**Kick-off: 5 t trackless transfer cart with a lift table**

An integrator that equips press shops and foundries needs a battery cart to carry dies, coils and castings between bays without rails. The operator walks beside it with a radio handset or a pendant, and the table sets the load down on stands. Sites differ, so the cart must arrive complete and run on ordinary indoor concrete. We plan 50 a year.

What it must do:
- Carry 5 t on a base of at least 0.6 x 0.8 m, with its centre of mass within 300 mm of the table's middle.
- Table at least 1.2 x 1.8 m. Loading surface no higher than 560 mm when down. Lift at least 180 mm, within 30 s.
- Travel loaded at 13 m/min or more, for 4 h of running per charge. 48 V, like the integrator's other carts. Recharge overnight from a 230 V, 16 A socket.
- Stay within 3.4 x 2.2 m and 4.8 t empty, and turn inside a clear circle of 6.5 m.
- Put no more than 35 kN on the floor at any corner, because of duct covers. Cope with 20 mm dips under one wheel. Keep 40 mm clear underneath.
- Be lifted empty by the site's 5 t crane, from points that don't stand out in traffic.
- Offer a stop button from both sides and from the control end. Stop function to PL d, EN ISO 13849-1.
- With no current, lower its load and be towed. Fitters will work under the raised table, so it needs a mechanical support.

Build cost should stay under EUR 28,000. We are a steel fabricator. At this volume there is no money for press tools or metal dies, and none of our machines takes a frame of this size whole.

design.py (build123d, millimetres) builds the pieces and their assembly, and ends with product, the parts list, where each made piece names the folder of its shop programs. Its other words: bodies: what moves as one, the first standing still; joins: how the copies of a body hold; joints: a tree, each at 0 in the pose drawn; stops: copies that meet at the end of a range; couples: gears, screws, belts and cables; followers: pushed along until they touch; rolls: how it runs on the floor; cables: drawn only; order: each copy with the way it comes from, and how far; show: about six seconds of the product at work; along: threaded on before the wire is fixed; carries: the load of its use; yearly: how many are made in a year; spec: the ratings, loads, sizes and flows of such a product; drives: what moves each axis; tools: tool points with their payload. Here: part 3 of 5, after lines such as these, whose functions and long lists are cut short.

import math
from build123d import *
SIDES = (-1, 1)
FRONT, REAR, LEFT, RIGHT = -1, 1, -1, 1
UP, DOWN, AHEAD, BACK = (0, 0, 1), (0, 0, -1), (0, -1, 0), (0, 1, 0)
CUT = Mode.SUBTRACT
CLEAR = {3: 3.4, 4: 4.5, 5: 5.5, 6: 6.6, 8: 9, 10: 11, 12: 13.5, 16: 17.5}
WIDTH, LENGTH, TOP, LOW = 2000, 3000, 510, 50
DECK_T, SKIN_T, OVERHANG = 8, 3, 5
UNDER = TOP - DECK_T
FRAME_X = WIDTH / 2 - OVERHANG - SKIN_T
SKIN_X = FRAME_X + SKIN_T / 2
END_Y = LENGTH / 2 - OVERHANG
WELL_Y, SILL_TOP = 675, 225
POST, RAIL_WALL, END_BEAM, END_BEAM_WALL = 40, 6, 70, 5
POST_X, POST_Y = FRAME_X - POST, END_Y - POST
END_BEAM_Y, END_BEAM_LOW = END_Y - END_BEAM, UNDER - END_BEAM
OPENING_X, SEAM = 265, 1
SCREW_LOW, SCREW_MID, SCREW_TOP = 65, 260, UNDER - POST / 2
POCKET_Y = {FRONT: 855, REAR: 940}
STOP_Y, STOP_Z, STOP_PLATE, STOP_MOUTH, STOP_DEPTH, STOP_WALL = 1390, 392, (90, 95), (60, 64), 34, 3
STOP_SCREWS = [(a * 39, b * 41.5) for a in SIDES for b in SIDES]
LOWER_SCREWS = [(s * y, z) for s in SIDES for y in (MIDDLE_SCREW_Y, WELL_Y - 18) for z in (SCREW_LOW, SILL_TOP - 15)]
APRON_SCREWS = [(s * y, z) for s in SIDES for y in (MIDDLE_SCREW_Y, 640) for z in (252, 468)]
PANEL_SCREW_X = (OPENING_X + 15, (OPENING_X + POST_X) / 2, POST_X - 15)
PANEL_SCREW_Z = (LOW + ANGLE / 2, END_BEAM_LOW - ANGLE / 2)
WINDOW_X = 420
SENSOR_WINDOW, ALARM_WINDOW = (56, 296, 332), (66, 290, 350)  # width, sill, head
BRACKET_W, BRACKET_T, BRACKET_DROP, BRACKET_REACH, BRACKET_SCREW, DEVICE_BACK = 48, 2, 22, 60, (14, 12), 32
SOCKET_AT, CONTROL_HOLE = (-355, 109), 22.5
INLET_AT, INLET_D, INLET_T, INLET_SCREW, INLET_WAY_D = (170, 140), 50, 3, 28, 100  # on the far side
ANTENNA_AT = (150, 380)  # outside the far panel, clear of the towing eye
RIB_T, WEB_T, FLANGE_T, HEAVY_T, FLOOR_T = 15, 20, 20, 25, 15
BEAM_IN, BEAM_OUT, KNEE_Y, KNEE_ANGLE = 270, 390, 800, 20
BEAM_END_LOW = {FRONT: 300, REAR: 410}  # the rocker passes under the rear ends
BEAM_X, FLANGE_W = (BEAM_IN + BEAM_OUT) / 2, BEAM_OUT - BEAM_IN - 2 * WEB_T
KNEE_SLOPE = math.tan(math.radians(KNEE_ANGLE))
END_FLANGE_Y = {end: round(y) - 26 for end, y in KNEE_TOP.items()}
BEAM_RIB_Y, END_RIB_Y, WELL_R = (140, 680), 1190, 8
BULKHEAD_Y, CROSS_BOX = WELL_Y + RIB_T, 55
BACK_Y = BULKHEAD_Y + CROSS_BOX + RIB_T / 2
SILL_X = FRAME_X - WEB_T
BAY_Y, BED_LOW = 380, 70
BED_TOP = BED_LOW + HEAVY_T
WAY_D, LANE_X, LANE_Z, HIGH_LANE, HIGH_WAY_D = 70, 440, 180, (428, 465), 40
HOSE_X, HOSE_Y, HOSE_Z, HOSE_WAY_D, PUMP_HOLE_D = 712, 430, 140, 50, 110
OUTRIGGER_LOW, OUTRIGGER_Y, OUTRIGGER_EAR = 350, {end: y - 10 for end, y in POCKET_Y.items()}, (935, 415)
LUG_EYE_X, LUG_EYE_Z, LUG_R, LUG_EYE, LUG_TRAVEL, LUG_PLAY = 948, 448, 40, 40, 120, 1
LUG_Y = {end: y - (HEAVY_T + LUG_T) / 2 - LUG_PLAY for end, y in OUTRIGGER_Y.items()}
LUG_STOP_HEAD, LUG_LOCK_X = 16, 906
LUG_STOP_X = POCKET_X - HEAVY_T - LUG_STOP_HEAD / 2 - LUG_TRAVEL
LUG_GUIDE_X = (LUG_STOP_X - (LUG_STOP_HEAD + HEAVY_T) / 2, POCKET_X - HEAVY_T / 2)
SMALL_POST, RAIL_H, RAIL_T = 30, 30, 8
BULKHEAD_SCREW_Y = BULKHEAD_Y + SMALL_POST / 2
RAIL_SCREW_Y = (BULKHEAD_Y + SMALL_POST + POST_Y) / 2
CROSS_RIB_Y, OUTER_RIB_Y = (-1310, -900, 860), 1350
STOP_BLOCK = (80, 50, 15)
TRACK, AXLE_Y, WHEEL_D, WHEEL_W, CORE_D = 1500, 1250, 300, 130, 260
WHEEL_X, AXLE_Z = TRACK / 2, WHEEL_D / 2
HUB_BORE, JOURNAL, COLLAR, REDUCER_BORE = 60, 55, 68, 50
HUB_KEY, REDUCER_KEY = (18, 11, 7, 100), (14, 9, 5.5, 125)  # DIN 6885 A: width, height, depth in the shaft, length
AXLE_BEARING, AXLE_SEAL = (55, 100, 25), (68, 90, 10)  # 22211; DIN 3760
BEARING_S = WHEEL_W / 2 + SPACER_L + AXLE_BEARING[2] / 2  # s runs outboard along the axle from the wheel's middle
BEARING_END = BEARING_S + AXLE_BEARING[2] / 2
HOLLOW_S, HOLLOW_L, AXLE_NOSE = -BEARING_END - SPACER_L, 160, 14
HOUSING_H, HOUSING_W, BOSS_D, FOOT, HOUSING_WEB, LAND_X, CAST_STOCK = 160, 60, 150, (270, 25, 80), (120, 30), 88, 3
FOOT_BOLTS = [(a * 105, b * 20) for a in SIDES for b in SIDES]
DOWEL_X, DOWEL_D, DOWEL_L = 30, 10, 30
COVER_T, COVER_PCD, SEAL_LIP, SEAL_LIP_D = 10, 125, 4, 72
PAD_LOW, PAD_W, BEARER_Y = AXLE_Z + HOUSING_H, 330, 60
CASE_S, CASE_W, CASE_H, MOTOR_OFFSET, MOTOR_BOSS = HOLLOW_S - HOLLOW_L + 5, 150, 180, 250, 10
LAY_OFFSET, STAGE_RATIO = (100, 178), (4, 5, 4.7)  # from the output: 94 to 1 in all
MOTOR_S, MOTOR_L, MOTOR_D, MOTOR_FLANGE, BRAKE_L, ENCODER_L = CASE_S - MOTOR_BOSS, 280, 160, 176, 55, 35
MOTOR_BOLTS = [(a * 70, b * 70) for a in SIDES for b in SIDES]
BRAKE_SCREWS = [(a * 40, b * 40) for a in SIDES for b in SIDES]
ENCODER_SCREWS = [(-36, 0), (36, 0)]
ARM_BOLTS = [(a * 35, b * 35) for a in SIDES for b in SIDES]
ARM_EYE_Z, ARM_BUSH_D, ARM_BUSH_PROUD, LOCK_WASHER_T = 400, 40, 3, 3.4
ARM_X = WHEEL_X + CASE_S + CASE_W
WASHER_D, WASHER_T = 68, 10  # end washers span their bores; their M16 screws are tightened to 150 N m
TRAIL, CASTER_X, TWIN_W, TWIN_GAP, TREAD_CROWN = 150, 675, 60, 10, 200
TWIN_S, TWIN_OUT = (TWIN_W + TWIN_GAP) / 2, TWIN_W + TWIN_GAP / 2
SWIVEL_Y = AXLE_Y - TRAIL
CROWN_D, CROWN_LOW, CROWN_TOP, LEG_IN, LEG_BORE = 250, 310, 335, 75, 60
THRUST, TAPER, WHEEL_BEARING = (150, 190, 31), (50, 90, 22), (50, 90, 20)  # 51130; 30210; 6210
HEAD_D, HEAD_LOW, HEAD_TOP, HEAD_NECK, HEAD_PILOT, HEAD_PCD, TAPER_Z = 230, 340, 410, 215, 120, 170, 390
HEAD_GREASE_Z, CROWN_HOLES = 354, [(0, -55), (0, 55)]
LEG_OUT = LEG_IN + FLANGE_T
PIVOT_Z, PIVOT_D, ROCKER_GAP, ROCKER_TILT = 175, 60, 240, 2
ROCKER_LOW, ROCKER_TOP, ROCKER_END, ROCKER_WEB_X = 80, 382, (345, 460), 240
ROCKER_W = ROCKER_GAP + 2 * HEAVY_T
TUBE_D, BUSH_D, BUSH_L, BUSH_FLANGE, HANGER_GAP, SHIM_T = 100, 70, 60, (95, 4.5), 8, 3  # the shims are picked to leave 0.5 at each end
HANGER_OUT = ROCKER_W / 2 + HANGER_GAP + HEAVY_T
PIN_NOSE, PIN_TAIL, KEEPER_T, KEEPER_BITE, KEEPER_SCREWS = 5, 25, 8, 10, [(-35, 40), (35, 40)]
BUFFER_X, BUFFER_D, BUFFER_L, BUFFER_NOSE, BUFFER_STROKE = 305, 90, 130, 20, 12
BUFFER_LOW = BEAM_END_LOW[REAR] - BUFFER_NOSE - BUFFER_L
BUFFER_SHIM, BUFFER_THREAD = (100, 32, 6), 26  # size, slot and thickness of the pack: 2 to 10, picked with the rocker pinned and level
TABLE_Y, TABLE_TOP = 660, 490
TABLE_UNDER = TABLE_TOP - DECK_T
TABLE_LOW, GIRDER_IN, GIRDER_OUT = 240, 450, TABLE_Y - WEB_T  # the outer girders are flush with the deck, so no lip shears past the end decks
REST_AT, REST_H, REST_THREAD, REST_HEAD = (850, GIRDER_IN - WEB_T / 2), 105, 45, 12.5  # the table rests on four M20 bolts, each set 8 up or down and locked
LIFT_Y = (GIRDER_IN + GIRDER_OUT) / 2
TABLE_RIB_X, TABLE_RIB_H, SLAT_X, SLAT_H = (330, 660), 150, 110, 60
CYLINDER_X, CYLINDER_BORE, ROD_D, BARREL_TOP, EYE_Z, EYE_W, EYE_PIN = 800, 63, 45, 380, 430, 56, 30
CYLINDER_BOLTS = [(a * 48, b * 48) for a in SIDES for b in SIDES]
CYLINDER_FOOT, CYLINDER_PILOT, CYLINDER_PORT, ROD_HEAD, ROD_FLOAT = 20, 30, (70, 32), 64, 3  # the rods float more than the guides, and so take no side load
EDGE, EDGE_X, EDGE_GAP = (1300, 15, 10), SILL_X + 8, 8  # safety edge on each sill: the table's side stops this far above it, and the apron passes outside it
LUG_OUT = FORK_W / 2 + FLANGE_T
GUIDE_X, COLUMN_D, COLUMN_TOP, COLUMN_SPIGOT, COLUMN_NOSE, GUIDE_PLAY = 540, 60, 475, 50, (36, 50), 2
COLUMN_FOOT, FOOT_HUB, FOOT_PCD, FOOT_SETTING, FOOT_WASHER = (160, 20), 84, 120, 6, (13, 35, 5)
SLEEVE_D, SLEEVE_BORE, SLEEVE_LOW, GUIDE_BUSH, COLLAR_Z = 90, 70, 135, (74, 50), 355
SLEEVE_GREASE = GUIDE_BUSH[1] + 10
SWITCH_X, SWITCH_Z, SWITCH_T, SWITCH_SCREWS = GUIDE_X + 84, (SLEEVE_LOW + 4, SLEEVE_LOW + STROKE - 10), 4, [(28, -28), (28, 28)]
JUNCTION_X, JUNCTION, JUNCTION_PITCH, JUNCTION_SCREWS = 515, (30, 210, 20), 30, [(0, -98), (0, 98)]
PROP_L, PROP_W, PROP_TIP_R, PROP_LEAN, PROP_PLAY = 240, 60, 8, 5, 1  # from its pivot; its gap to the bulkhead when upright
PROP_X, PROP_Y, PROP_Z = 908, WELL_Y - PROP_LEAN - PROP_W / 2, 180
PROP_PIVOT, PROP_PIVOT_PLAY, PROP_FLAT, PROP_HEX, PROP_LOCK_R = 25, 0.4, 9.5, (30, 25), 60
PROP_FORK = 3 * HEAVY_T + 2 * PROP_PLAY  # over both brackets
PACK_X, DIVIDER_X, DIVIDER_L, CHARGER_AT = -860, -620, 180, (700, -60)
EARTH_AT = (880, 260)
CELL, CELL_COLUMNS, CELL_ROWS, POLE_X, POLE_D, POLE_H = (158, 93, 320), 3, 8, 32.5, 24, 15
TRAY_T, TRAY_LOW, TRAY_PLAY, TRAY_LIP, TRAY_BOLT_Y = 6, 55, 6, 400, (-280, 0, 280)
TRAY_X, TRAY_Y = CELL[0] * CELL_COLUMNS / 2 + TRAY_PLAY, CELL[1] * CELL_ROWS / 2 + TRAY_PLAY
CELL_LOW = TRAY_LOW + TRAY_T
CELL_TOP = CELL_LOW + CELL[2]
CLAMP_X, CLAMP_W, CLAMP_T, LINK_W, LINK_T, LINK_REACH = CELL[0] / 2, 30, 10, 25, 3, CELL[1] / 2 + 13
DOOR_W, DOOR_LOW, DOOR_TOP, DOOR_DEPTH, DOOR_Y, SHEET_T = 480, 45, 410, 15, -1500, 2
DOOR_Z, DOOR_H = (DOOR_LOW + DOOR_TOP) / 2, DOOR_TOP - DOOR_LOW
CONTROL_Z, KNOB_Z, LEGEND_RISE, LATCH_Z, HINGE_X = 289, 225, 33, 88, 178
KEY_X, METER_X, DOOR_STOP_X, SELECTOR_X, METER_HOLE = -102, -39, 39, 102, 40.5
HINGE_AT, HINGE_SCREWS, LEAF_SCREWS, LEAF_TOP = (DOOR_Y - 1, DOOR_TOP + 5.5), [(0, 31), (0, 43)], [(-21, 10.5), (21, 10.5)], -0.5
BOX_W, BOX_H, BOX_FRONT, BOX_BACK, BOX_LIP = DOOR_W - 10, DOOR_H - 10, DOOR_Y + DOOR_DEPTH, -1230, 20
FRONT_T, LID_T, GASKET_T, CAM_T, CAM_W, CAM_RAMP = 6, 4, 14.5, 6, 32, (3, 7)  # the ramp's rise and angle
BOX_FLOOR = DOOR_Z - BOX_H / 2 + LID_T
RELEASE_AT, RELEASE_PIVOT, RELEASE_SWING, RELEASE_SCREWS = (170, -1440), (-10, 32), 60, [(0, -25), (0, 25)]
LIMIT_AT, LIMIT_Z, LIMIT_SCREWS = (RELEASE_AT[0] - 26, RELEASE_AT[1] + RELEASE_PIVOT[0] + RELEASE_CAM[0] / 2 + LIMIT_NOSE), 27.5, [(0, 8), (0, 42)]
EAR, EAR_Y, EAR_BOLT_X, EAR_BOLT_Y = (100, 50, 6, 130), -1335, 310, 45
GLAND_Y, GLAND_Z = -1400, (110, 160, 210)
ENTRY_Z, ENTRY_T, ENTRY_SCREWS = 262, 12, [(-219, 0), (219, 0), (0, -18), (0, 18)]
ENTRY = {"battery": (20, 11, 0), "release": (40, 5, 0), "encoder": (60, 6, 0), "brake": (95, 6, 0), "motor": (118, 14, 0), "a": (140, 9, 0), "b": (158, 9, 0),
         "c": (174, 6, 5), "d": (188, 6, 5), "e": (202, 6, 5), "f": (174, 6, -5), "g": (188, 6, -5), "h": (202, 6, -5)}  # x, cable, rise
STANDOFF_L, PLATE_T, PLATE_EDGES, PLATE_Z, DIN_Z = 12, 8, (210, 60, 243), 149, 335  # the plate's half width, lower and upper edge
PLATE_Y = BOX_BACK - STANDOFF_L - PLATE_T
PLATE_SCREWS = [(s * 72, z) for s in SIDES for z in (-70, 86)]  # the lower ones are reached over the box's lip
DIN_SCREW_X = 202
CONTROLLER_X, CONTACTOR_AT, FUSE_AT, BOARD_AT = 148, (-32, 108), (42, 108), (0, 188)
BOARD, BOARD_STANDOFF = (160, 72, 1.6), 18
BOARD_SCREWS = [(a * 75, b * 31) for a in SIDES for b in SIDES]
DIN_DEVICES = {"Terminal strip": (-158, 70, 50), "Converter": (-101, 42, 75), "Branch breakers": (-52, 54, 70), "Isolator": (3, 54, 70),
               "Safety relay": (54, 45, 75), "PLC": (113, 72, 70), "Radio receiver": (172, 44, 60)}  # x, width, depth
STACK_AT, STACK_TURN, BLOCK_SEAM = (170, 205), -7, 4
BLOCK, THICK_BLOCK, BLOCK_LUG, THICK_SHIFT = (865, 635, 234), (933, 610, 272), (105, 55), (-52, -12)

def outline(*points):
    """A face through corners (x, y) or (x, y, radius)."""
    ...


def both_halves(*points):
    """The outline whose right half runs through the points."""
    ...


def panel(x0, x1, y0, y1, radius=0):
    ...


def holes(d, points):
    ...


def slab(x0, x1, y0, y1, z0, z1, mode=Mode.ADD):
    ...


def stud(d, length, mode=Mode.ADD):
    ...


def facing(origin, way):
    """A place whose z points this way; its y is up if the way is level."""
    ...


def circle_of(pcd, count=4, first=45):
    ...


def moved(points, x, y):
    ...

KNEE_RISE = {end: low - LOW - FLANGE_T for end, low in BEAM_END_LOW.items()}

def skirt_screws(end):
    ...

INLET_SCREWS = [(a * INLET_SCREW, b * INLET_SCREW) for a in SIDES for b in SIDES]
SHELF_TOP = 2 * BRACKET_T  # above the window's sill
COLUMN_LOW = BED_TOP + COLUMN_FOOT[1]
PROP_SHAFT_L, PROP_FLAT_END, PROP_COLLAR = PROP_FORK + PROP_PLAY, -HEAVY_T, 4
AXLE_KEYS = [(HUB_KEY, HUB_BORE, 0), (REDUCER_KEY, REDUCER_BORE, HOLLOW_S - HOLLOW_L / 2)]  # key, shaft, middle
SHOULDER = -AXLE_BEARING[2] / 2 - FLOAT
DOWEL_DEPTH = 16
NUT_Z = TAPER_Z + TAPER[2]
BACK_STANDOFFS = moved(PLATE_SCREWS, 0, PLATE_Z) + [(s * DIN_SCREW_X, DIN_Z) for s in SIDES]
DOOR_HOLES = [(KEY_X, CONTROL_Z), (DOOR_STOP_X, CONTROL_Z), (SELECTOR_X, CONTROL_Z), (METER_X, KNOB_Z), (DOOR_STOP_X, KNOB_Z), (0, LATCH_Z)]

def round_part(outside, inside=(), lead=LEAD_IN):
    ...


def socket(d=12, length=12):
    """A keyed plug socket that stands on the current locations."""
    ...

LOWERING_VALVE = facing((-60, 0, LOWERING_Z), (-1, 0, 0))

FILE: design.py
# ---------------------------------------------------------------- bought controls

NECK = (22, -14, 0)  # M22 x 1, for a 22.5 panel hole
BLOCK_L, CONTACT = 42, (10, 40, 28)


def make_stop_button():
    with BuildPart() as p:
        add(round_part([NECK, (30, 0, 7), (20, 7, 18)], lead=0.5))
        revolve(Plane.XZ * outline((0, 18), (20, 18, 1), (20, 29, 5), (0, 32)), Axis.Z)
    return p.part


def contact_block(poles):
    """Ring nut and contacts, screwed on from behind the panel; three contacts make a tier."""
    w, h, deep = CONTACT
    with BuildPart() as p:
        add(round_part([(30, -14, 0)], lead=0.5))
        for k in range(poles):
            tier, x = k // 3, (k % 3 - min(3, poles - k // 3 * 3) / 2) * w
            slab(x, x + w, -h / 2, h / 2, -BLOCK_L - tier * deep, -BLOCK_L - (tier - 1) * deep)
        with Locations((0, 0, -14)):
            stud(22, 14, CUT)
    return p.part


def make_key_switch():
    """With its key, the key ring and the spare key that hangs on it."""
    with BuildPart() as p:
        add(round_part([NECK, (29, 0, 6), (20, 6, 14)]))
        with BuildSketch(Plane.YZ):
            add(panel(-4, 4, 13, 22))
            add(panel(-11, 11, 20, 38, 6))
        extrude(amount=1, both=True)
        with Locations((0, -17, 32)):
            Torus(10, 1)
        with BuildSketch(Plane.YZ):
            add(panel(-42, -24, 23, 41, 6))
            add(panel(-64, -40, 29, 35))
        extrude(amount=0.9, both=True)
    return p.part


def make_selector():
    with BuildPart() as p:
        add(round_part([NECK, (29, 0, 7), (22, 7, 12)]))
        with BuildSketch(Plane.XY.offset(12)):
            SlotOverall(24, 7, rotation=60)
        extrude(amount=12)
    return p.part


def make_speed_knob():
    with BuildPart() as p:
        add(round_part([NECK, (32, 0, 5), (23, 5, 22)], [(0, -14, 20), (16, 20, 22)]))
        with Locations((0, 0, 6)), PolarLocations(12.5, 8):
            stud(4, 16, CUT)
    return p.part


def make_charge_meter():
    return round_part([(40, -36, 0), (46, 0, 5)], [(0, -36, 3), (36, 3, 5)])


def make_pendant_socket():
    with BuildPart() as p:
        add(round_part([(16, -24, -14), NECK, (32, 0, 3), (26, 3, 16)], [(0, -24, 8), (20, 8, 16)]))
        with Locations((0, 0, 8)), PolarLocations(7, 8, 22.5):
            stud(1.5, 6)
        with Locations((0, 0, 8)), PolarLocations(3, 4):
            stud(1.5, 6)
        slab(-1, 1, 8.5, 10.5, 8, 15)  # key
    return p.part


def make_legend_plate():
    with BuildPart() as p:
        with BuildSketch():
            RectangleRounded(38, 11, 1.5)
        extrude(amount=1)
    return p.part


CAM_Z = DOOR_Y - BOX_FRONT - FRONT_T  # the cam's face, behind the door's


def make_latch_body():
    with BuildPart() as p:
        add(round_part([NECK, (28, 0, 4)], [(14, -14, 4)], 0.5))
        with BuildSketch(Plane.XY.offset(4)):
            Circle(11)
            add(outline((-2, -2), (12, -2), (12, 12), (-2, 12)), mode=Mode.INTERSECT)
        extrude(amount=-3, mode=CUT)  # quarter-turn stop
    return p.part


def make_latch_handle():
    with BuildPart() as p:
        add(round_part([(13.9, CAM_Z, 4.1), (22, 4.1, 9)], lead=0.5))
        slab(-4, 4, -4, 4, CAM_Z - CAM_T + 0.2, CAM_Z)
        slab(0, 10, -2, 2, 1.2, 4.1)
        with BuildSketch(Plane.XZ):
            add(both_halves((10, 8), (30, 12, 3), (30, 20, 3)))
        extrude(amount=4, both=True)
        with Locations((0, 0, CAM_Z - CAM_T + 0.2)):
            stud(6, 12, CUT)
    return p.part


def hinge_leaf(fixed):
    """Half of a hinge about x: the middle knuckle reaches back to the box and grips the pin, which is fast in the door's two"""
    drop = HINGE_AT[1] - DOOR_TOP
    with BuildPart() as p:
        if fixed:
            slab(-12, 12, 0, 50, 0.5 - drop, 0)
            slab(-12, 12, BOX_FRONT - HINGE_AT[0] + 4, 50, DOOR_Z + BOX_H / 2 - HINGE_AT[1], 0)
            Cylinder(5, 24, rotation=(0, 90, 0))
            Cylinder(3.02, 24, rotation=(0, 90, 0), mode=CUT)
            with Locations(*HINGE_SCREWS):
                Hole(CLEAR[4] / 2)
        else:
            for x in (-30, 12.3):
                slab(x, x + 17.7, 0, 16, -drop, LEAF_TOP)
                with Locations(facing((x, 0, 0), (1, 0, 0))):
                    stud(10, 17.7)
            Cylinder(3, 60, rotation=(0, 90, 0))
            with Locations(*LEAF_SCREWS):
                Hole(CLEAR[4] / 2)
    return p.part


def make_obstacle_sensor():
    """Stands on z = 0 and looks toward -y."""
    with BuildPart() as p:
        with BuildSketch():
            RectangleRounded(44, 40, 3)
        extrude(amount=26)
        with Locations(*[facing((s * 10, -20, 14), AHEAD) for s in SIDES]):
            stud(16, 2)
        with Locations(facing((0, 20, 14), BACK)):
            add(socket())
        with Locations(*[(s * BRACKET_SCREW[0], 0, 0) for s in SIDES]):
            stud(4, 8, CUT)
    return p.part


def make_alarm():
    with BuildPart() as p:
        revolve(Plane.XZ * outline((0, 0), (22, 0), (22, 20), (20, 20), (19, 50, 9), (0, 50)), Axis.Z)
        with Locations(facing((0, 20, 14), BACK)):
            add(socket())
        with Locations(*[(s * BRACKET_SCREW[0], 0, 0) for s in SIDES]):
            stud(4, 8, CUT)
    return p.part


def make_antenna():
    """A flat puck outside the steel"""
    return round_part([(16, -12, 0), (60, 0, 12)], lead=3)


def make_entry_plate():
    with BuildPart() as p:
        with BuildSketch():
            RectangleRounded(452, 48, 6)
            holes(CLEAR[4], ENTRY_SCREWS)
            for x, d, rise in ENTRY.values():
                holes(d + 1, [(-x, rise), (x, rise)])
        extrude(amount=ENTRY_T)
    return p.part


CONTROLLER_POSTS = {"B+": (-28, -55), "B-": (28, -55), "motor": (0, -20), "control": (0, 50)}
CONTACTOR_POSTS = {"in": (-16, -16), "out": (16, 16), "coil": (-16, 18)}
FUSE_POSTS = {"in": (0, 17), "out": (0, -17)}
POST_TOP = 66


def power_device(base, screws, body, posts):
    """A unit on a 6 mm foot, with its terminals on top."""
    with BuildPart() as p:
        with BuildSketch():
            RectangleRounded(*base, 4)
            holes(CLEAR[6], screws)
        extrude(amount=6)
        with BuildSketch():
            RectangleRounded(*body, 5)
        extrude(amount=POST_TOP - 12)
        with Locations(*[(x, y, POST_TOP - 12) for x, y in posts.values()]):
            add(socket(16, 12))
    return p.part


DIN_RAIL = (35, 27, 7.5, 1)  # EN 60715: across the lips, across the hat, depth, thickness

def make_din_rail():
    wide, hat, deep, t = DIN_RAIL
    with BuildPart() as p:
        with BuildSketch(Plane.YZ):
            add(both_halves((hat / 2, 0), (hat / 2, deep - t), (wide / 2, deep - t), (wide / 2, deep), (hat / 2 - t, deep), (hat / 2 - t, t)))
        extrude(amount=DIN_SCREW_X + 9, both=True)
        with Locations(*[(s * DIN_SCREW_X, 0, 0) for s in SIDES]):
            Hole(CLEAR[6] / 2)
    return p.part


DIN_ROWS = 30  # the two rows of plugs, above and below the rail


def din_device(name):
    """A module whose foot clips round the rail's lips."""
    (x, width, depth), (wide, hat, deep, t) = DIN_DEVICES[name], DIN_RAIL
    with BuildPart() as p:
        with BuildSketch(Plane.YZ):
            add(both_halves((42, 4), (42, depth - 8), (21, depth - 8), (21, depth + 4, 2)))
            add(both_halves((wide / 2 - 0.6, 0), (wide / 2 - 0.6, deep - t), (wide / 2, deep - t), (wide / 2, deep)), mode=CUT)
        extrude(amount=width / 2, both=True)
        with Locations((0, 0, depth - 8)), GridLocations(0, 2 * DIN_ROWS, 1, 2):
            Box(width - 6, 12, 8, align=(Align.CENTER, Align.CENTER, Align.MIN))
    return p.part


# ---------------------------------------------------------------- test load

def test_block(size, seams=False):
    """A steel weight with a sling lug at each end."""
    (length, width, height), (reach, inset) = size, BLOCK_LUG
    with BuildPart() as p:
        Box(length, width, height, align=(Align.CENTER, Align.CENTER, Align.MIN))
        chamfer(p.edges(), 5)
        with BuildSketch(Plane.YZ):
            add(panel(inset - width / 2, width / 2 - inset, round(0.28 * height), height - 6, 6))
        extrude(amount=length / 2 + reach, both=True)
        if seams:
            with GridLocations(length + 2 * reach, (width - 2 * inset) / 3, 2, 2):
                Box(2 * BLOCK_SEAM, BLOCK_SEAM, 2 * height, mode=CUT)
    return p.part


CHAIN_BAR, CHAIN_PITCH, CHAIN_W = 8, 26, 28


def make_sling_chain():
    """Lies along the foot of the stack and ends in a heap."""
    coil = [(720 + (175 - 5.5 * k) * math.sin(k - 1), -290 - (95 - 2.8 * k) * math.cos(k - 1), max(0, 2.4 * (k - 6))) for k in range(1, 25)]
    run = Edge.make_spline([Vector(*p) for p in [(-410, -122, 0), (-220, -235, 0), (-25, -314, 0), (200, -350, 0), (420, -366, 0), (600, -385, 0), *coil]])
    count = int(run.length / (CHAIN_PITCH - 1))
    with BuildPart() as link:
        with BuildSketch():
            SlotOverall(CHAIN_PITCH + 2 * CHAIN_BAR, CHAIN_W)
            SlotOverall(CHAIN_PITCH, CHAIN_W - 2 * CHAIN_BAR, mode=CUT)
        extrude(amount=CHAIN_BAR / 2, both=True)
    lying = lambda at: (at.X, at.Y, max(at.Z, 0))
    links = [Location(Plane(lying(run @ (k / count)), x_dir=run % (k / count), z_dir=(run % (k / count)).cross(Vector(UP)))) * Rot(90 * (k % 2), 0, 0) * link.part for k in range(count)]
    return Compound([one.solid() for one in links])


# ---------------------------------------------------------------- where the copies stand
# Each copy carries its (side, end); 0 where it spans both.

def listed(places):
    return places if isinstance(places, list) else [places]


def single(*places):
    return [((0, 0), at) for at in places]


def on(side, end, *places):
    return [((side, end), at) for at in places]


def each_side(place, end=0):
    return [((s, end), at) for s in SIDES for at in listed(place(s))]


def each_end(place):
    return [((0, e), at) for e in SIDES for at in listed(place(e))]


def each_corner(place):
    return [((s, e), at) for s in SIDES for e in SIDES for at in listed(place(s, e))]


def laid(origin, x, z):
    return Location(Plane(origin, x_dir=x, z_dir=z))


def level(z, s=1, e=1, x=0, y=0):
    """A level plate, turned over as its side and end ask."""
    return laid((x, y, z), (s, 0, 0), (0, 0, s * e))


def across(y, s=1, z=0, x=0):
    return laid((x, y, z), (s, 0, 0), (0, -s, 0))


def along(x, e=1, y=0, z=0):
    return laid((x, y, z), (0, e, 0), (e, 0, 0))


def spots(at, points, z=0, flip=False):
    """Places on a pattern in a piece's own plane."""
    return [at * Location((x, y, z), (180 * flip, 0, 0)) for x, y in points]


def upon(name, place):
    """Places that follow from each copy of another piece."""
    return [(tag, here) for tag, at in PLACES[name] for here in listed(place(at))]


def axle(s, out=0, offset=0):
    """On a drive axle, looking outboard; with an offset, on a shaft of its reducer."""
    return facing((s * (WHEEL_X + out), offset - AXLE_Y, AXLE_Z), (s, 0, 0))


def caster(s, z):
    return Pos(s * CASTER_X, SWIVEL_Y, z)


def caster_axle(s, out=0):
    return facing((s * CASTER_X + out, AXLE_Y, AXLE_Z), (1, 0, 0))


def on_side(s, y, z, proud=0):
    return facing((s * (FRAME_X + SKIN_T + proud), y, z), (s, 0, 0))


def on_end(e, x, z, proud=0):
    """x as seen from outside that end."""
    return facing((-e * x, e * (END_Y + proud), z), (0, e, 0))


def on_door(x, z, proud=0):
    return facing((x, DOOR_Y - proud, z), AHEAD)


def in_box(x, z, y=PLATE_Y):
    return facing((x, y, z), AHEAD)


def knee_place(s, e):
    middle = KNEE_Y + (FLANGE_T + KNEE_RISE[e] / 2) * KNEE_SLOPE - FLANGE_T / 2 / math.cos(math.radians(KNEE_ANGLE))
    return along(s * BEAM_X, e, e * middle, BEAM_END_LOW[e] - KNEE_RISE[e] / 2) * Rot(0, 0, 90 - KNEE_ANGLE) * Rot(180, 0, 0)


def pivot(e, out):
    return facing((0, SWIVEL_Y + e * out, PIVOT_Z), (0, e, 0))


CELLS = [((column - (CELL_COLUMNS - 1) / 2) * CELL[0] * (-1) ** row, (row - (CELL_ROWS - 1) / 2) * CELL[1], (-1) ** row) for row in range(CELL_ROWS) for column in range(CELL_COLUMNS)]
POLES = [(x + s * way * POLE_X, y) for x, y, way in CELLS for s in SIDES]  # in series, to and fro along the rows
FLIP = Rot(0, 180, 0)
WEB_X = (BEAM_IN + WEB_T / 2, BEAM_OUT - WEB_T / 2)
CHEEK_Y = [SWIVEL_Y + e * (ROCKER_GAP + HEAVY_T) / 2 for e in SIDES]
POLE_TOP = CELL_TOP + POLE_H
STACK = Pos(*STACK_AT, TABLE_TOP) * Rot(0, 0, STACK_TURN)
STOP_FLOOR = STOP_WALL - STOP_DEPTH
DIN_Y = BOX_BACK - STANDOFF_L

PLACES = {
    # frame
    "Main web": each_side(lambda s: [along(s * x) for x in WEB_X]),
    "Top flange": each_side(lambda s: laid((s * BEAM_X, 0, SILL_TOP - FLANGE_T / 2), BACK, UP)),
    "Bottom flange": each_side(lambda s: laid((s * BEAM_X, 0, LOW + FLANGE_T / 2), BACK, UP)),
    "Front flange": each_side(lambda s: laid((s * BEAM_X, -(END_FLANGE_Y[FRONT] + END_BEAM_Y) / 2, BEAM_END_LOW[FRONT] + FLANGE_T / 2), AHEAD, (0, 0, s)), FRONT),
    "Rear flange": each_side(lambda s: laid((s * BEAM_X, (END_FLANGE_Y[REAR] + END_BEAM_Y) / 2, BEAM_END_LOW[REAR] + FLANGE_T / 2), BACK, UP), REAR),
    "Beam knee": each_side(lambda s: knee_place(s, FRONT), FRONT),
    "Rear knee": each_side(lambda s: knee_place(s, REAR), REAR),
    "Beam rib": each_corner(lambda s, e: [laid((s * BEAM_X, e * y, (LOW + SILL_TOP) / 2), UP, BACK) for y in BEAM_RIB_Y]),
    "Beam end rib": each_side(lambda s: laid((s * BEAM_X, -END_RIB_Y, (BEAM_END_LOW[FRONT] + FLANGE_T + UNDER) / 2), UP, BACK), FRONT),
    "Rear end rib": each_side(lambda s: laid((s * BEAM_X, SWIVEL_Y, (BEAM_END_LOW[REAR] + FLANGE_T + UNDER) / 2), UP, BACK), REAR),
    "Bulkhead": each_end(lambda e: across(e * (WELL_Y + RIB_T / 2))),
    "Outer back": each_corner(lambda s, e: across(e * BACK_Y, s)),
    "Middle back": each_end(lambda e: across(e * BACK_Y)),
    "Outer flange": each_corner(lambda s, e: Pos(s * (BEAM_OUT + FRAME_X - SMALL_POST) / 2, e * (BULKHEAD_Y + CROSS_BOX / 2), LOW + FLANGE_T / 2)),
    "Middle flange": each_end(lambda e: Pos(0, e * (BULKHEAD_Y + CROSS_BOX / 2), LOW + FLANGE_T / 2)),
    "Sill": each_side(lambda s: along(s * (SILL_X + WEB_T / 2))),
    "Bed plate": each_corner(lambda s, e: level(BED_LOW + HEAVY_T / 2, s, e)),
    "Bed web": each_corner(lambda s, e: across(e * (BAY_Y + RIB_T / 2), s)),
    "Pump floor": on(LEFT, 0, level(BED_LOW - FLOOR_T / 2)),
    "Charger floor": on(RIGHT, 0, level(BED_LOW - FLOOR_T / 2)),
    "Axle bearer": each_side(lambda s: [across(t * BEARER_Y - AXLE_Y, s) for t in SIDES], FRONT),
    "Axle tie": on(0, FRONT, across(BEARER_Y - AXLE_Y)),
    "Wheel pad": each_side(lambda s: Pos(s * WHEEL_X, -AXLE_Y, PAD_LOW + HEAVY_T / 2), FRONT),
    "Torque rib": each_side(lambda s: along(s * (ARM_X - ARM_BUSH_PROUD - FLANGE_T / 2), FRONT), FRONT),
    "Outrigger": each_corner(lambda s, e: across(e * OUTRIGGER_Y[e], s)),
    **{name: each_side(lambda s: [along(s * x, -e, e * (OUTRIGGER_Y[e] - HEAVY_T / 2)) for x in LUG_GUIDE_X], e) for name, e in (("Lug guide", FRONT), ("Rear lug guide", REAR))},
    "Lug lock": each_corner(lambda s, e: facing((s * LUG_LOCK_X, e * (OUTRIGGER_Y[e] + HEAVY_T / 2), LUG_EYE_Z), (0, e, 0))),
    "Lifting lug": each_corner(lambda s, e: across(e * LUG_Y[e], s)),
    "Lug screw": each_corner(lambda s, e: facing((s * LUG_STOP_X, e * LUG_Y[e], LUG_EYE_Z - LUG_R), DOWN)),
    "Lifting pocket": each_corner(lambda s, e: Pos(0, e * POCKET_Y[e]) * Rot(0, 0, 90 - 90 * s)),
    "Hanger": on(0, REAR, *[across(SWIVEL_Y + e * (HANGER_OUT - HEAVY_T / 2), -1) for e in SIDES]),
    "Cross rib": [((0, FRONT if y < 0 else REAR), across(y, 1, UNDER - END_BEAM / 2)) for y in CROSS_RIB_Y],
    "Outer rib": each_side(lambda s: across(OUTER_RIB_Y, 1, UNDER - END_BEAM / 2, s * (BEAM_OUT + POST_X) / 2), REAR),
    "Table stop": each_corner(lambda s, e: laid((s * REST_AT[0], e * REST_AT[1], BED_TOP), UP, BACK)),
    "Rest nut": each_corner(lambda s, e: Pos(s * REST_AT[0], e * REST_AT[1], BED_TOP + REST_H)),
    "Rest bolt": each_corner(lambda s, e: Pos(s * REST_AT[0], e * REST_AT[1], TABLE_LOW - REST_HEAD)),
    "Rocker stop": each_side(lambda s: [Pos(s * BEAM_X, y, BEAM_END_LOW[REAR] - STOP_BLOCK[2] / 2) for y in CHEEK_Y], REAR),
    "End beam": each_end(lambda e: Pos(0, e * (END_Y - END_BEAM / 2), UNDER - END_BEAM / 2)),
    "Towing eye": on(0, REAR, Pos(0, 0, END_BEAM_LOW - FLANGE_T / 2)),
    "Corner post": each_corner(lambda s, e: laid((s * (FRAME_X - POST / 2), e * (END_Y - POST / 2), 0), UP, (s, 0, 0))),
    "Bulkhead post": each_corner(lambda s, e: laid((s * (FRAME_X - SMALL_POST / 2), e * BULKHEAD_SCREW_Y, 0), UP, (s, 0, 0))),
    "Front top rail": each_side(lambda s: laid((s * (FRAME_X - POST / 2), 0, SCREW_TOP), AHEAD, (s, 0, 0)), FRONT),
    "Rear top rail": each_side(lambda s: laid((s * (FRAME_X - POST / 2), 0, SCREW_TOP), BACK, (s, 0, 0)), REAR),
    "Bottom rail": each_corner(lambda s, e: along(s * (FRAME_X - RAIL_T / 2), e, e * RAIL_SCREW_Y, SCREW_LOW)),
    "Panel rail": each_corner(lambda s, e: [laid((s * PANEL_SCREW_X[1], e * (END_Y - SKIN_T), z), (e * t, 0, 0), (0, -e, 0)) for z, t in ((LOW, 1), (END_BEAM_LOW, -1))]),
    "Door post": each_corner(lambda s, e: laid((s * OPENING_X, e * (END_Y - SKIN_T), (LOW + END_BEAM_LOW) / 2), (0, 0, -s * e), (0, -e, 0))),
    "End deck": each_end(lambda e: level(TOP - DECK_T / 2, 1, e)),
    "Grommet": each_corner(lambda s, e: [facing((s * LANE_X, e * y, LANE_Z), (0, way * e, 0)) for y, way in ((BAY_Y + RIB_T / 2, -1), (WELL_Y + RIB_T / 2, -1), (BACK_Y, 1))]),
    "Hose grommet": [((LEFT, e), facing((-HOSE_X, e * (BAY_Y + RIB_T / 2), HOSE_Z), (0, -e, 0))) for e in SIDES],
    "Beam grommet": each_corner(lambda s, e: [facing((s * x, e * HOSE_Y, HOSE_Z), (way * s, 0, 0)) for x, way in zip(WEB_X, SIDES)]),
    "Lug grommet": each_side(lambda s: facing((s * HIGH_LANE[0], OUTRIGGER_Y[REAR], HIGH_LANE[1]), BACK), REAR),
    "Middle grommet": on(0, FRONT, facing((0, -WELL_Y - RIB_T / 2, LANE_Z), BACK), facing((0, -BACK_Y, LANE_Z), AHEAD)),
    # skin
    "Front skirt": each_side(lambda s: along(s * SKIN_X, FRONT), FRONT),
    "Rear skirt": each_side(lambda s: along(s * SKIN_X, REAR), REAR),
    "Lower skirt": on(LEFT, 0, along(-SKIN_X)),
    "Inlet skirt": on(RIGHT, 0, along(SKIN_X)),
    "Apron": each_side(lambda s: along(s * SKIN_X)),
    "Sensor panel": on(LEFT, FRONT, on_end(FRONT, 0, 0, -SKIN_T / 2)),
    "Alarm panel": on(RIGHT, FRONT, on_end(FRONT, 0, 0, -SKIN_T / 2)),
    "Far panel": on(0, REAR, on_end(REAR, 0, 0, -SKIN_T / 2)),
    "Skirt screw": each_corner(lambda s, e: [on_side(s, e * y, z) for y, z in skirt_screws(e)] + [on_end(e, -e * s * x, z) for x in PANEL_SCREW_X for z in PANEL_SCREW_Z])
    + each_side(lambda s: [on_side(s, y, z) for y, z in LOWER_SCREWS]),
    "Apron screw": each_side(lambda s: [on_side(s, y, z) for y, z in APRON_SCREWS]),
    "Stop pocket": each_corner(lambda s, e: on_side(s, e * STOP_Y, STOP_Z)),
    "Sensor bracket": [((e, e), on_end(e, -WINDOW_X, SENSOR_WINDOW[1])) for e in SIDES],
    "Alarm bracket": [((-e, e), on_end(e, WINDOW_X, ALARM_WINDOW[1])) for e in SIDES],
    "Pendant socket": on(LEFT, FRONT, on_end(FRONT, *SOCKET_AT)),
    "Socket nut": on(LEFT, FRONT, on_end(FRONT, *SOCKET_AT, -SKIN_T) * FLIP),
    "Socket legend": on(LEFT, FRONT, on_end(FRONT, SOCKET_AT[0], SOCKET_AT[1] + LEGEND_RISE)),
    "Mains inlet": on(RIGHT, 0, on_side(RIGHT, *INLET_AT)),
    "Antenna": on(0, REAR, on_end(REAR, *ANTENNA_AT)),
    "Antenna nut": on(0, REAR, on_end(REAR, *ANTENNA_AT, -SKIN_T) * FLIP),
    "Towing legend": on(0, REAR, on_end(REAR, 0, 360, 0.5)),
    # table
    "Table deck": single(level(TABLE_TOP - DECK_T / 2)),
    "Table side": each_side(lambda s: along(s * (SILL_X + WEB_T / 2))),
    "Table girder": each_end(lambda e: [across(e * y) for y in (GIRDER_IN - WEB_T / 2, GIRDER_OUT + WEB_T / 2)]),
    "Table rib": each_side(lambda s: [along(s * x, 1, 0, TABLE_UNDER - TABLE_RIB_H / 2) for x in TABLE_RIB_X]),
    "Table slat": each_side(lambda s: along(s * SLAT_X, 1, 0, TABLE_UNDER - SLAT_H / 2)),
    "Rod lug": each_corner(lambda s, e: [along(s * (CYLINDER_X + t * (LUG_OUT - FLANGE_T / 2)), s, e * LIFT_Y) for t in SIDES]),
    "Sleeve collar": each_corner(lambda s, e: Pos(s * GUIDE_X, e * LIFT_Y, COLLAR_Z)),
    "Table flange": each_end(lambda e: Pos(0, e * LIFT_Y, TABLE_LOW + RIB_T / 2)),
    "Thrust block": each_corner(lambda s, e: laid((s * CYLINDER_X, e * LIFT_Y, (TABLE_UNDER + EYE_Z + ROD_HEAD / 2) / 2), BACK, UP)),
    "Guide sleeve": each_corner(lambda s, e: laid((s * GUIDE_X, e * LIFT_Y, SLEEVE_LOW), (-s, 0, 0), UP)),
    "Guide column": each_corner(lambda s, e: Pos(s * GUIDE_X, e * LIFT_Y, COLUMN_LOW)),
    "Column foot": each_corner(lambda s, e: Pos(s * GUIDE_X, e * LIFT_Y, BED_TOP)),
    "Column washer": each_corner(lambda s, e: facing((s * GUIDE_X, e * LIFT_Y, BED_LOW - WASHER_T / 2), DOWN)),
    "Cylinder barrel": each_corner(lambda s, e: laid((s * CYLINDER_X, e * LIFT_Y, BED_TOP), (s, 0, 0), UP)),
    "Lift pin": each_corner(lambda s, e: facing((s * (CYLINDER_X + LUG_OUT), e * LIFT_Y, EYE_Z), (s, 0, 0))),
    "Prop": each_corner(lambda s, e: along(s * PROP_X, -e, e * PROP_Y, PROP_Z)),
    "Prop bracket": each_corner(lambda s, e: [along(s * (PROP_X + t * (HEAVY_T + PROP_PLAY)), e) for t in SIDES]),
    "Prop shaft": each_corner(lambda s, e: facing((s * (PROP_X + PROP_SHAFT_L / 2), e * PROP_Y, PROP_Z), (s, 0, 0))),
    "Prop lock": each_corner(lambda s, e: facing((s * (PROP_X + PROP_FORK / 2), e * (PROP_Y - PROP_LOCK_R), PROP_Z), (s, 0, 0))),
    "Switch bracket": each_corner(lambda s, e: laid((s * SWITCH_X, e * LIFT_Y, BED_TOP), (s, 0, 0), UP)),
    "Proximity switch": each_corner(lambda s, e: [facing((s * SWITCH_X, e * LIFT_Y, z), (s, 0, 0)) for z in SWITCH_Z]),
    "Junction box": each_side(lambda s: Pos(s * JUNCTION_X, 0, BED_LOW)),
    "Safety edge": each_side(lambda s: Pos(s * EDGE_X, 0, SILL_TOP)),
    "Power pack": on(LEFT, 0, Pos(PACK_X, 0, BED_LOW)),
    "Flow divider": on(LEFT, 0, Pos(DIVIDER_X, 0, BED_LOW)),
    "Charger": on(RIGHT, 0, Pos(*CHARGER_AT, BED_LOW)),
    "Earth bolt": on(RIGHT, 0, Pos(*EARTH_AT, BED_LOW + LINK_T)),
    "Earth lug": on(RIGHT, 0, laid((*EARTH_AT, BED_LOW + LINK_T / 2), AHEAD, UP)),
    # drives
    "Drive axle": each_side(axle),
    "Axle spacer": each_side(lambda s: [axle(s, WHEEL_W / 2), axle(s, HOLLOW_S)]),
    "Hub key": each_side(lambda s: axle(s) * facing((0, HUB_BORE / 2 - HUB_KEY[2], 0), BACK)),
    "Reducer key": each_side(lambda s: axle(s) * facing((0, REDUCER_BORE / 2 - REDUCER_KEY[2], AXLE_KEYS[1][2]), BACK)),
    "Locating ring": each_side(lambda s: axle(s, BEARING_S + SHOULDER)),
    "Axle locknut": each_side(lambda s: axle(s, BEARING_END)),
    "Axle washer": each_side(lambda s: axle(s, HOLLOW_S - HOLLOW_L - WASHER_T / 2) * FLIP),
    "Bearing housing": each_side(lambda s: [axle(s, -BEARING_S) * FLIP, axle(s, BEARING_S)]),
    "Seal cover": each_side(lambda s: axle(s, -BEARING_S - HOUSING_W / 2) * FLIP),
    "Blind cover": each_side(lambda s: axle(s, BEARING_S + HOUSING_W / 2)),
    "Reducer case": each_side(lambda s: laid((s * (WHEEL_X + CASE_S), -AXLE_Y, AXLE_Z), BACK, (s, 0, 0))),
    "Reducer output": each_side(lambda s: axle(s, CASE_S)),
    "Reducer slow shaft": each_side(lambda s: axle(s, CASE_S, LAY_OFFSET[0])),
    "Reducer fast shaft": each_side(lambda s: axle(s, CASE_S, LAY_OFFSET[1])),
    "Reducer input": each_side(lambda s: axle(s, CASE_S, MOTOR_OFFSET)),
    "Motor stator": each_side(lambda s: axle(s, MOTOR_S, MOTOR_OFFSET)),
    "Brake body": each_side(lambda s: axle(s, MOTOR_S - MOTOR_L, MOTOR_OFFSET)),
    "Encoder body": each_side(lambda s: axle(s, MOTOR_S - MOTOR_L - BRAKE_L, MOTOR_OFFSET)),
    "Torque arm": each_side(lambda s: along(s * (ARM_X + RIB_T / 2), s, MOTOR_OFFSET - AXLE_Y)),
    "Arm bush": each_side(lambda s: facing((s * ARM_X, MOTOR_OFFSET - AXLE_Y, ARM_EYE_Z), (s, 0, 0))),
    # rocker and casters
    "Rocker cheek": single(*[across(y) for y in CHEEK_Y]),
    "Caster pad": each_side(lambda s: level(HEAD_TOP + HEAVY_T / 2, s, s, s * CASTER_X, SWIVEL_Y)),
    "Rocker web": each_side(lambda s: along(s * ROCKER_WEB_X, 1, SWIVEL_Y, PIVOT_Z)),
    "Rocker tube": single(laid((0, SWIVEL_Y, PIVOT_Z), DOWN, BACK)),
    "Rocker bush": each_end(lambda e: pivot(e, ROCKER_W / 2)),
    "Rocker shim": each_end(lambda e: pivot(e, ROCKER_W / 2 + BUSH_FLANGE[1])),
    "Buffer seat": each_side(lambda s: laid((s * BUFFER_X, SWIVEL_Y, BUFFER_LOW - BUFFER_SHIM[2] - HEAVY_T / 2), BACK, UP)),
    "Buffer shim": each_side(lambda s: laid((s * BUFFER_X, SWIVEL_Y, BUFFER_LOW - BUFFER_SHIM[2] / 2), (s, 0, 0), UP)),
    "Buffer case": each_side(lambda s: Pos(s * BUFFER_X, SWIVEL_Y, BUFFER_LOW)),
    "Rocker pin": single(pivot(REAR, 0)),
    "Keeper plate": single(pivot(REAR, HANGER_OUT + KEEPER_T / 2)),
    "Swivel head": each_side(lambda s: caster(s, HEAD_TOP) * Rot(0, 0, 90 - 90 * s)),
    "V ring": each_side(lambda s: caster(s, CROWN_TOP)),
    "Thrust shaft washer": each_side(lambda s: caster(s, CROWN_TOP)),
    "Thrust housing washer": each_side(lambda s: caster(s, CROWN_TOP + THRUST[2] - 10)),
    "Taper cone": each_side(lambda s: caster(s, TAPER_Z)),
    "Kingpin locknut": each_side(lambda s: caster(s, NUT_Z)),
    "Dust cap": each_side(lambda s: caster(s, HEAD_TOP + HEAVY_T - 10)),
    "Caster crown": each_side(lambda s: caster(s, CROWN_LOW)),
    "Caster leg": each_side(lambda s: [along(s * CASTER_X + t * (LEG_IN + FLANGE_T / 2), 1, SWIVEL_Y) for t in SIDES]),
    "Caster core": each_side(lambda s: [caster_axle(s, t * TWIN_S) for t in SIDES]),
    "Caster axle": each_side(caster_axle),
    "Wheel bearing inner": each_side(lambda s: [caster_axle(s, t * TWIN_S + out) for t in SIDES for out in (-TWIN_W / 2, TWIN_W / 2 - WHEEL_BEARING[2])]),
    "Inner spacer": each_side(lambda s: [caster_axle(s, t * TWIN_S + WHEEL_BEARING[2] - TWIN_W / 2) for t in SIDES]),
    "Middle spacer": each_side(lambda s: caster_axle(s, -TWIN_GAP / 2)),
    "Outer spacer": each_side(lambda s: caster_axle(s, -LEG_IN)),
    # battery
    "Battery tray": single(Pos(0, 0, 0)),
    "Cell": single(*[Pos(x, y, CELL_LOW) for x, y, way in CELLS]),
    "Clamp bar": each_side(lambda s: laid((s * CLAMP_X, 0, CELL_TOP + CLAMP_T / 2), BACK, UP)),
    "Cell link": single(*[laid(((a[0] + b[0]) / 2, (a[1] + b[1]) / 2, POLE_TOP + LINK_T / 2), (b[0] - a[0], b[1] - a[1], 0), UP) for a, b in zip(POLES[1::2], POLES[2::2])]),
    "Side packer": each_side(lambda s: along(s * (TRAY_X - TRAY_PLAY / 2))),
    "End packer": each_end(lambda e: across(e * (TRAY_Y - TRAY_PLAY / 2))),
    "Pole fuse": single(laid((*POLES[0], POLE_TOP + LINK_T / 2), AHEAD, UP)),
    "Cable lug": single(laid((*POLES[-1], POLE_TOP + LINK_T / 2), (-1, -1, 0), UP)),
    "Pole bolt": single(*[Pos(x, y, POLE_TOP + LINK_T) for x, y in POLES]),
    "Tray bolt": each_side(lambda s: [Pos(s * BEAM_X, y, SILL_TOP + TRAY_T) for y in TRAY_BOLT_Y]),
    "Clamp washer": each_corner(lambda s, e: Pos(s * CLAMP_X, e * TRAY_LIP, CELL_TOP + CLAMP_T)),
    # control box
    "Box shell": single(Pos(0, 0, 0)),
    "Box bottom": single(Pos(0, BOX_BACK, DOOR_Z - (BOX_H - LID_T) / 2)),
    "Box top": single(Pos(0, BOX_BACK, DOOR_Z + (BOX_H - LID_T) / 2)),
    "Box front": single(in_box(0, DOOR_Z, BOX_FRONT + FRONT_T / 2)),
    "Box ear": each_side(lambda s: laid((s * BOX_W / 2, EAR_Y, BEAM_END_LOW[FRONT]), (0, s, 0), DOWN)),
    "Box bolt": each_side(lambda s: [facing((s * EAR_BOLT_X, EAR_Y + e * EAR_BOLT_Y, BEAM_END_LOW[FRONT] - EAR[2]), DOWN) for e in SIDES]),
    "Back standoff": single(*[in_box(x, z, BOX_BACK) for x, z in BACK_STANDOFFS]),
    "Entry plate": single(facing((0, BOX_BACK, ENTRY_Z), BACK)),
    "Gland": each_side(lambda s: [facing((s * BOX_W / 2, GLAND_Y, z), (s, 0, 0)) for z in GLAND_Z[s > 0:]]),
    "Gland nut": each_side(lambda s: [facing((s * (BOX_W / 2 - SHEET_T), GLAND_Y, z), (-s, 0, 0)) for z in GLAND_Z[s > 0:]]),
    "Release base": single(Pos(*RELEASE_AT, BOX_FLOOR)),
    "Release switch": single(Pos(*LIMIT_AT, BOX_FLOOR)),
    "Release plunger": single(facing((*LIMIT_AT, BOX_FLOOR + LIMIT_Z), BACK)),
    "Mounting plate": single(in_box(0, 0, PLATE_Y + PLATE_T / 2)),
    "Motor controller": each_side(lambda s: in_box(s * CONTROLLER_X, PLATE_Z)),
    "Contactor": single(in_box(*CONTACTOR_AT)),
    "Fuse holder": single(in_box(*FUSE_AT)),
    "Board standoff": single(*spots(in_box(*BOARD_AT), BOARD_SCREWS, -PLATE_T)),
    "Relay board": single(in_box(*BOARD_AT, PLATE_Y + PLATE_T - BOARD_STANDOFF)),
    "Plate screw": single(*spots(in_box(0, PLATE_Z), PLATE_SCREWS)),
    "Rail screw": single(*[in_box(s * DIN_SCREW_X, DIN_Z, DIN_Y - DIN_RAIL[3]) for s in SIDES]),
    "DIN rail": single(in_box(0, DIN_Z, DIN_Y)),
    **{name: single(in_box(x, DIN_Z, DIN_Y)) for name, (x, width, depth) in DIN_DEVICES.items()},
    "Door": single(on_door(0, DOOR_Z)),
    "Door gasket": single(on_door(0, DOOR_Z, -SHEET_T)),
    "Box hinge": each_side(lambda s: Pos(s * HINGE_X, *HINGE_AT)),

    "Key switch": single(on_door(KEY_X, CONTROL_Z)),
    "Charge meter": single(on_door(METER_X, CONTROL_Z)),
    "Meter nut": single(on_door(METER_X, CONTROL_Z, -SHEET_T) * FLIP),
    "Door stop button": single(on_door(DOOR_STOP_X, CONTROL_Z)),
    "Selector": single(on_door(SELECTOR_X, CONTROL_Z)),
    "Speed knob": single(*[on_door(x, z) for x, z in DOOR_HOLES[3:5]]),
    "Key contact block": single(on_door(KEY_X, CONTROL_Z, -SHEET_T)),
    "Door contact block": single(on_door(DOOR_STOP_X, CONTROL_Z, -SHEET_T)),
    "Selector contact block": single(on_door(SELECTOR_X, CONTROL_Z, -SHEET_T)),
    "Potentiometer": single(*[on_door(x, z, -SHEET_T) for x, z in DOOR_HOLES[3:5]]),
    "Door legend": single(*[on_door(x, CONTROL_Z + LEGEND_RISE) for x in (KEY_X, METER_X, DOOR_STOP_X, SELECTOR_X)]),
    "Latch body": single(on_door(0, LATCH_Z)),
    "Latch nut": single(on_door(0, LATCH_Z, -SHEET_T) * FLIP),
    "Latch cam": single(on_door(0, LATCH_Z, CAM_Z - CAM_T / 2)),
    "Cam screw": single(on_door(0, LATCH_Z, CAM_Z - CAM_T) * FLIP),
    # test load
    "Test weight": single(STACK, STACK * Pos(-10, 0, BLOCK[2] + THICK_BLOCK[2])),
    "Thick test weight": single(STACK * Pos(*THICK_SHIFT, BLOCK[2])),
    "Sling chain": single(Pos(0, 0, TABLE_TOP + CHAIN_W / 2 + 0.05)),
}
for twin, first in {"Guide bush": "Guide sleeve", "Cylinder rod": "Cylinder barrel", "Drive core": "Drive axle", "Motor rotor": "Motor stator", "Brake disc": "Brake body",
                    "Encoder hub": "Encoder body", "Taper cup": "Taper cone", "Kingpin": "Caster crown", "Wheel bearing outer": "Wheel bearing inner", "Door hinge": "Box hinge",
                    "Latch handle": "Latch body", "Drive tread": "Drive axle", "Caster tread": "Caster core", "Buffer plunger": "Buffer case", "Release lever": "Release base",
                    "Link cover": "Cell link", "Lug lock pin": "Lug lock", "Prop lock pin": "Prop lock"}.items():
    PLACES[twin] = PLACES[first]
SHELF = Pos(0, SHELF_TOP, -DEVICE_BACK) * Rot(-90, 0, 0)
for name, (first, place) in {
    "Side stop button": ("Stop pocket", lambda at: at * Pos(0, 0, STOP_FLOOR)),
    "Side contact block": ("Stop pocket", lambda at: at * Pos(0, 0, -STOP_DEPTH)),
    "Pocket screw": ("Stop pocket", lambda at: spots(at, STOP_SCREWS, STOP_WALL)),
    "Obstacle sensor": ("Sensor bracket", lambda at: at * SHELF),
    "Alarm": ("Alarm bracket", lambda at: at * SHELF),
    "Inlet screw": ("Mains inlet", lambda at: spots(at, INLET_SCREWS, INLET_T)),
    "Inlet nut": ("Mains inlet", lambda at: spots(at, INLET_SCREWS, -SKIN_T, True)),
    "Pocket nut": ("Stop pocket", lambda at: spots(at, STOP_SCREWS, -SKIN_T, True)),
    "Column bolt": ("Column washer", lambda at: at * Pos(0, 0, WASHER_T / 2)),
    "Cylinder bolt": ("Cylinder barrel", lambda at: spots(at, CYLINDER_BOLTS, CYLINDER_FOOT)),
    "Foot washer": ("Column foot", lambda at: spots(at, circle_of(FOOT_PCD), COLUMN_FOOT[1])),
    "Foot bolt": ("Foot washer", lambda at: at * Pos(0, 0, FOOT_WASHER[2])),
    "Sleeve nipple": ("Guide sleeve", lambda at: at * facing((SLEEVE_D / 2, 0, SLEEVE_GREASE), (1, 0, 0))),
    "Prop washer": ("Prop shaft", lambda at: at * Pos(0, 0, -PROP_SHAFT_L) * FLIP),
    "Prop bolt": ("Prop washer", lambda at: at * Pos(0, 0, 2.5)),
    "Lowering knob": ("Power pack", lambda at: at * LOWERING_VALVE),
    "Junction screw": ("Junction box", lambda at: spots(at, JUNCTION_SCREWS, 6)),
    "Switch bracket bolt": ("Switch bracket", lambda at: spots(at, SWITCH_SCREWS, SWITCH_T)),
    "Switch nut": ("Proximity switch", lambda at: [at * FLIP, at * Pos(0, 0, SWITCH_T)]),
    "Axle bolt": ("Axle washer", lambda at: at * Pos(0, 0, WASHER_T / 2)),
    "Axle bearing inner": ("Bearing housing", lambda at: at * Pos(0, 0, -AXLE_BEARING[2] / 2)),
    "Axle bearing outer": ("Bearing housing", lambda at: at * Pos(0, 0, -AXLE_BEARING[2] / 2)),
    "Housing seal": ("Bearing housing", lambda at: at * Pos(0, 0, SEAL_LIP - HOUSING_W / 2)),
    "Cover seal": ("Seal cover", lambda at: at * Pos(0, 0, COVER_T - SEAL_LIP - AXLE_SEAL[2])),
    "Cover bolt": ("Bearing housing", lambda at: spots(at, circle_of(COVER_PCD), HOUSING_W / 2 + COVER_T)),
    "Housing nipple": ("Bearing housing", lambda at: at * facing((BOSS_D / 2, 0, 0), (1, 0, 0))),
    "Housing dowel": ("Bearing housing", lambda at: [at * facing((s * DOWEL_X, HOUSING_H - DOWEL_DEPTH + 2, 0), BACK) for s in SIDES]),
    "Housing washer": ("Bearing housing", lambda at: [at * facing((x, HOUSING_H - FOOT[1], z), AHEAD) for x, z in FOOT_BOLTS]),
    "Housing bolt": ("Housing washer", lambda at: at * Pos(0, 0, 3)),
    "Motor screw": ("Motor stator", lambda at: spots(at, MOTOR_BOLTS, -14, True)),
    "Brake screw": ("Brake body", lambda at: spots(at, BRAKE_SCREWS, -BRAKE_L, True)),
    "Encoder screw": ("Encoder body", lambda at: spots(at, ENCODER_SCREWS, -2, True)),
    "Arm bolt": ("Torque arm", lambda at: spots(at, moved(ARM_BOLTS, 0, AXLE_Z), RIB_T / 2)),
    "Eye bolt": ("Arm bush", lambda at: at * Pos(0, 0, RIB_T + ARM_BUSH_PROUD)),
    "Rocker nipple": ("Rocker tube", lambda at: at * facing((TUBE_D / 2, 0, 0), (1, 0, 0))),
    "Keeper bolt": ("Keeper plate", lambda at: spots(at, KEEPER_SCREWS, KEEPER_T / 2)),
    "Buffer bolt": ("Buffer case", lambda at: at * Pos(0, 0, -BUFFER_SHIM[2] - HEAVY_T) * FLIP),
    "Swivel nipple": ("Swivel head", lambda at: at * facing((HEAD_D / 2, 0, HEAD_GREASE_Z - HEAD_TOP), (1, 0, 0))),
    "Head washer": ("Swivel head", lambda at: spots(at, circle_of(HEAD_PCD), HEAVY_T)),
    "Head bolt": ("Head washer", lambda at: at * Pos(0, 0, 3)),
    "Caster washer": ("Caster axle", lambda at: at * Pos(0, 0, -LEG_OUT - WASHER_T / 2) * FLIP),
    "Lock washer": ("Caster washer", lambda at: at * Pos(0, 0, WASHER_T / 2)),
    "Caster bolt": ("Lock washer", lambda at: at * Pos(0, 0, LOCK_WASHER_T)),
    "Clamp bolt": ("Clamp washer", lambda at: at * Pos(0, 0, 1.6)),
    "Entry screw": ("Entry plate", lambda at: spots(at, ENTRY_SCREWS, ENTRY_T)),
    "Entry nut": ("Entry plate", lambda at: spots(at, ENTRY_SCREWS, -SHEET_T, True)),
    "Leaf screw": ("Door hinge", lambda at: spots(at, LEAF_SCREWS, LEAF_TOP)),
    "Leaf nut": ("Door hinge", lambda at: spots(at, LEAF_SCREWS, DOOR_TOP - SHEET_T - HINGE_AT[1], True)),
    "Hinge screw": ("Box hinge", lambda at: spots(at, HINGE_SCREWS)),
    "Release screw": ("Release base", lambda at: spots(at, RELEASE_SCREWS, -LID_T, True)),
    "Release switch screw": ("Release switch", lambda at: spots(at, LIMIT_SCREWS, -LID_T, True)),
    "Board screw": ("Relay board", lambda at: spots(at, BOARD_SCREWS, BOARD[2])),
}.items():
    PLACES[name] = upon(first, place)
PLACES["Pole cap"] = PLACES["Pole fuse"] + PLACES["Cable lug"]
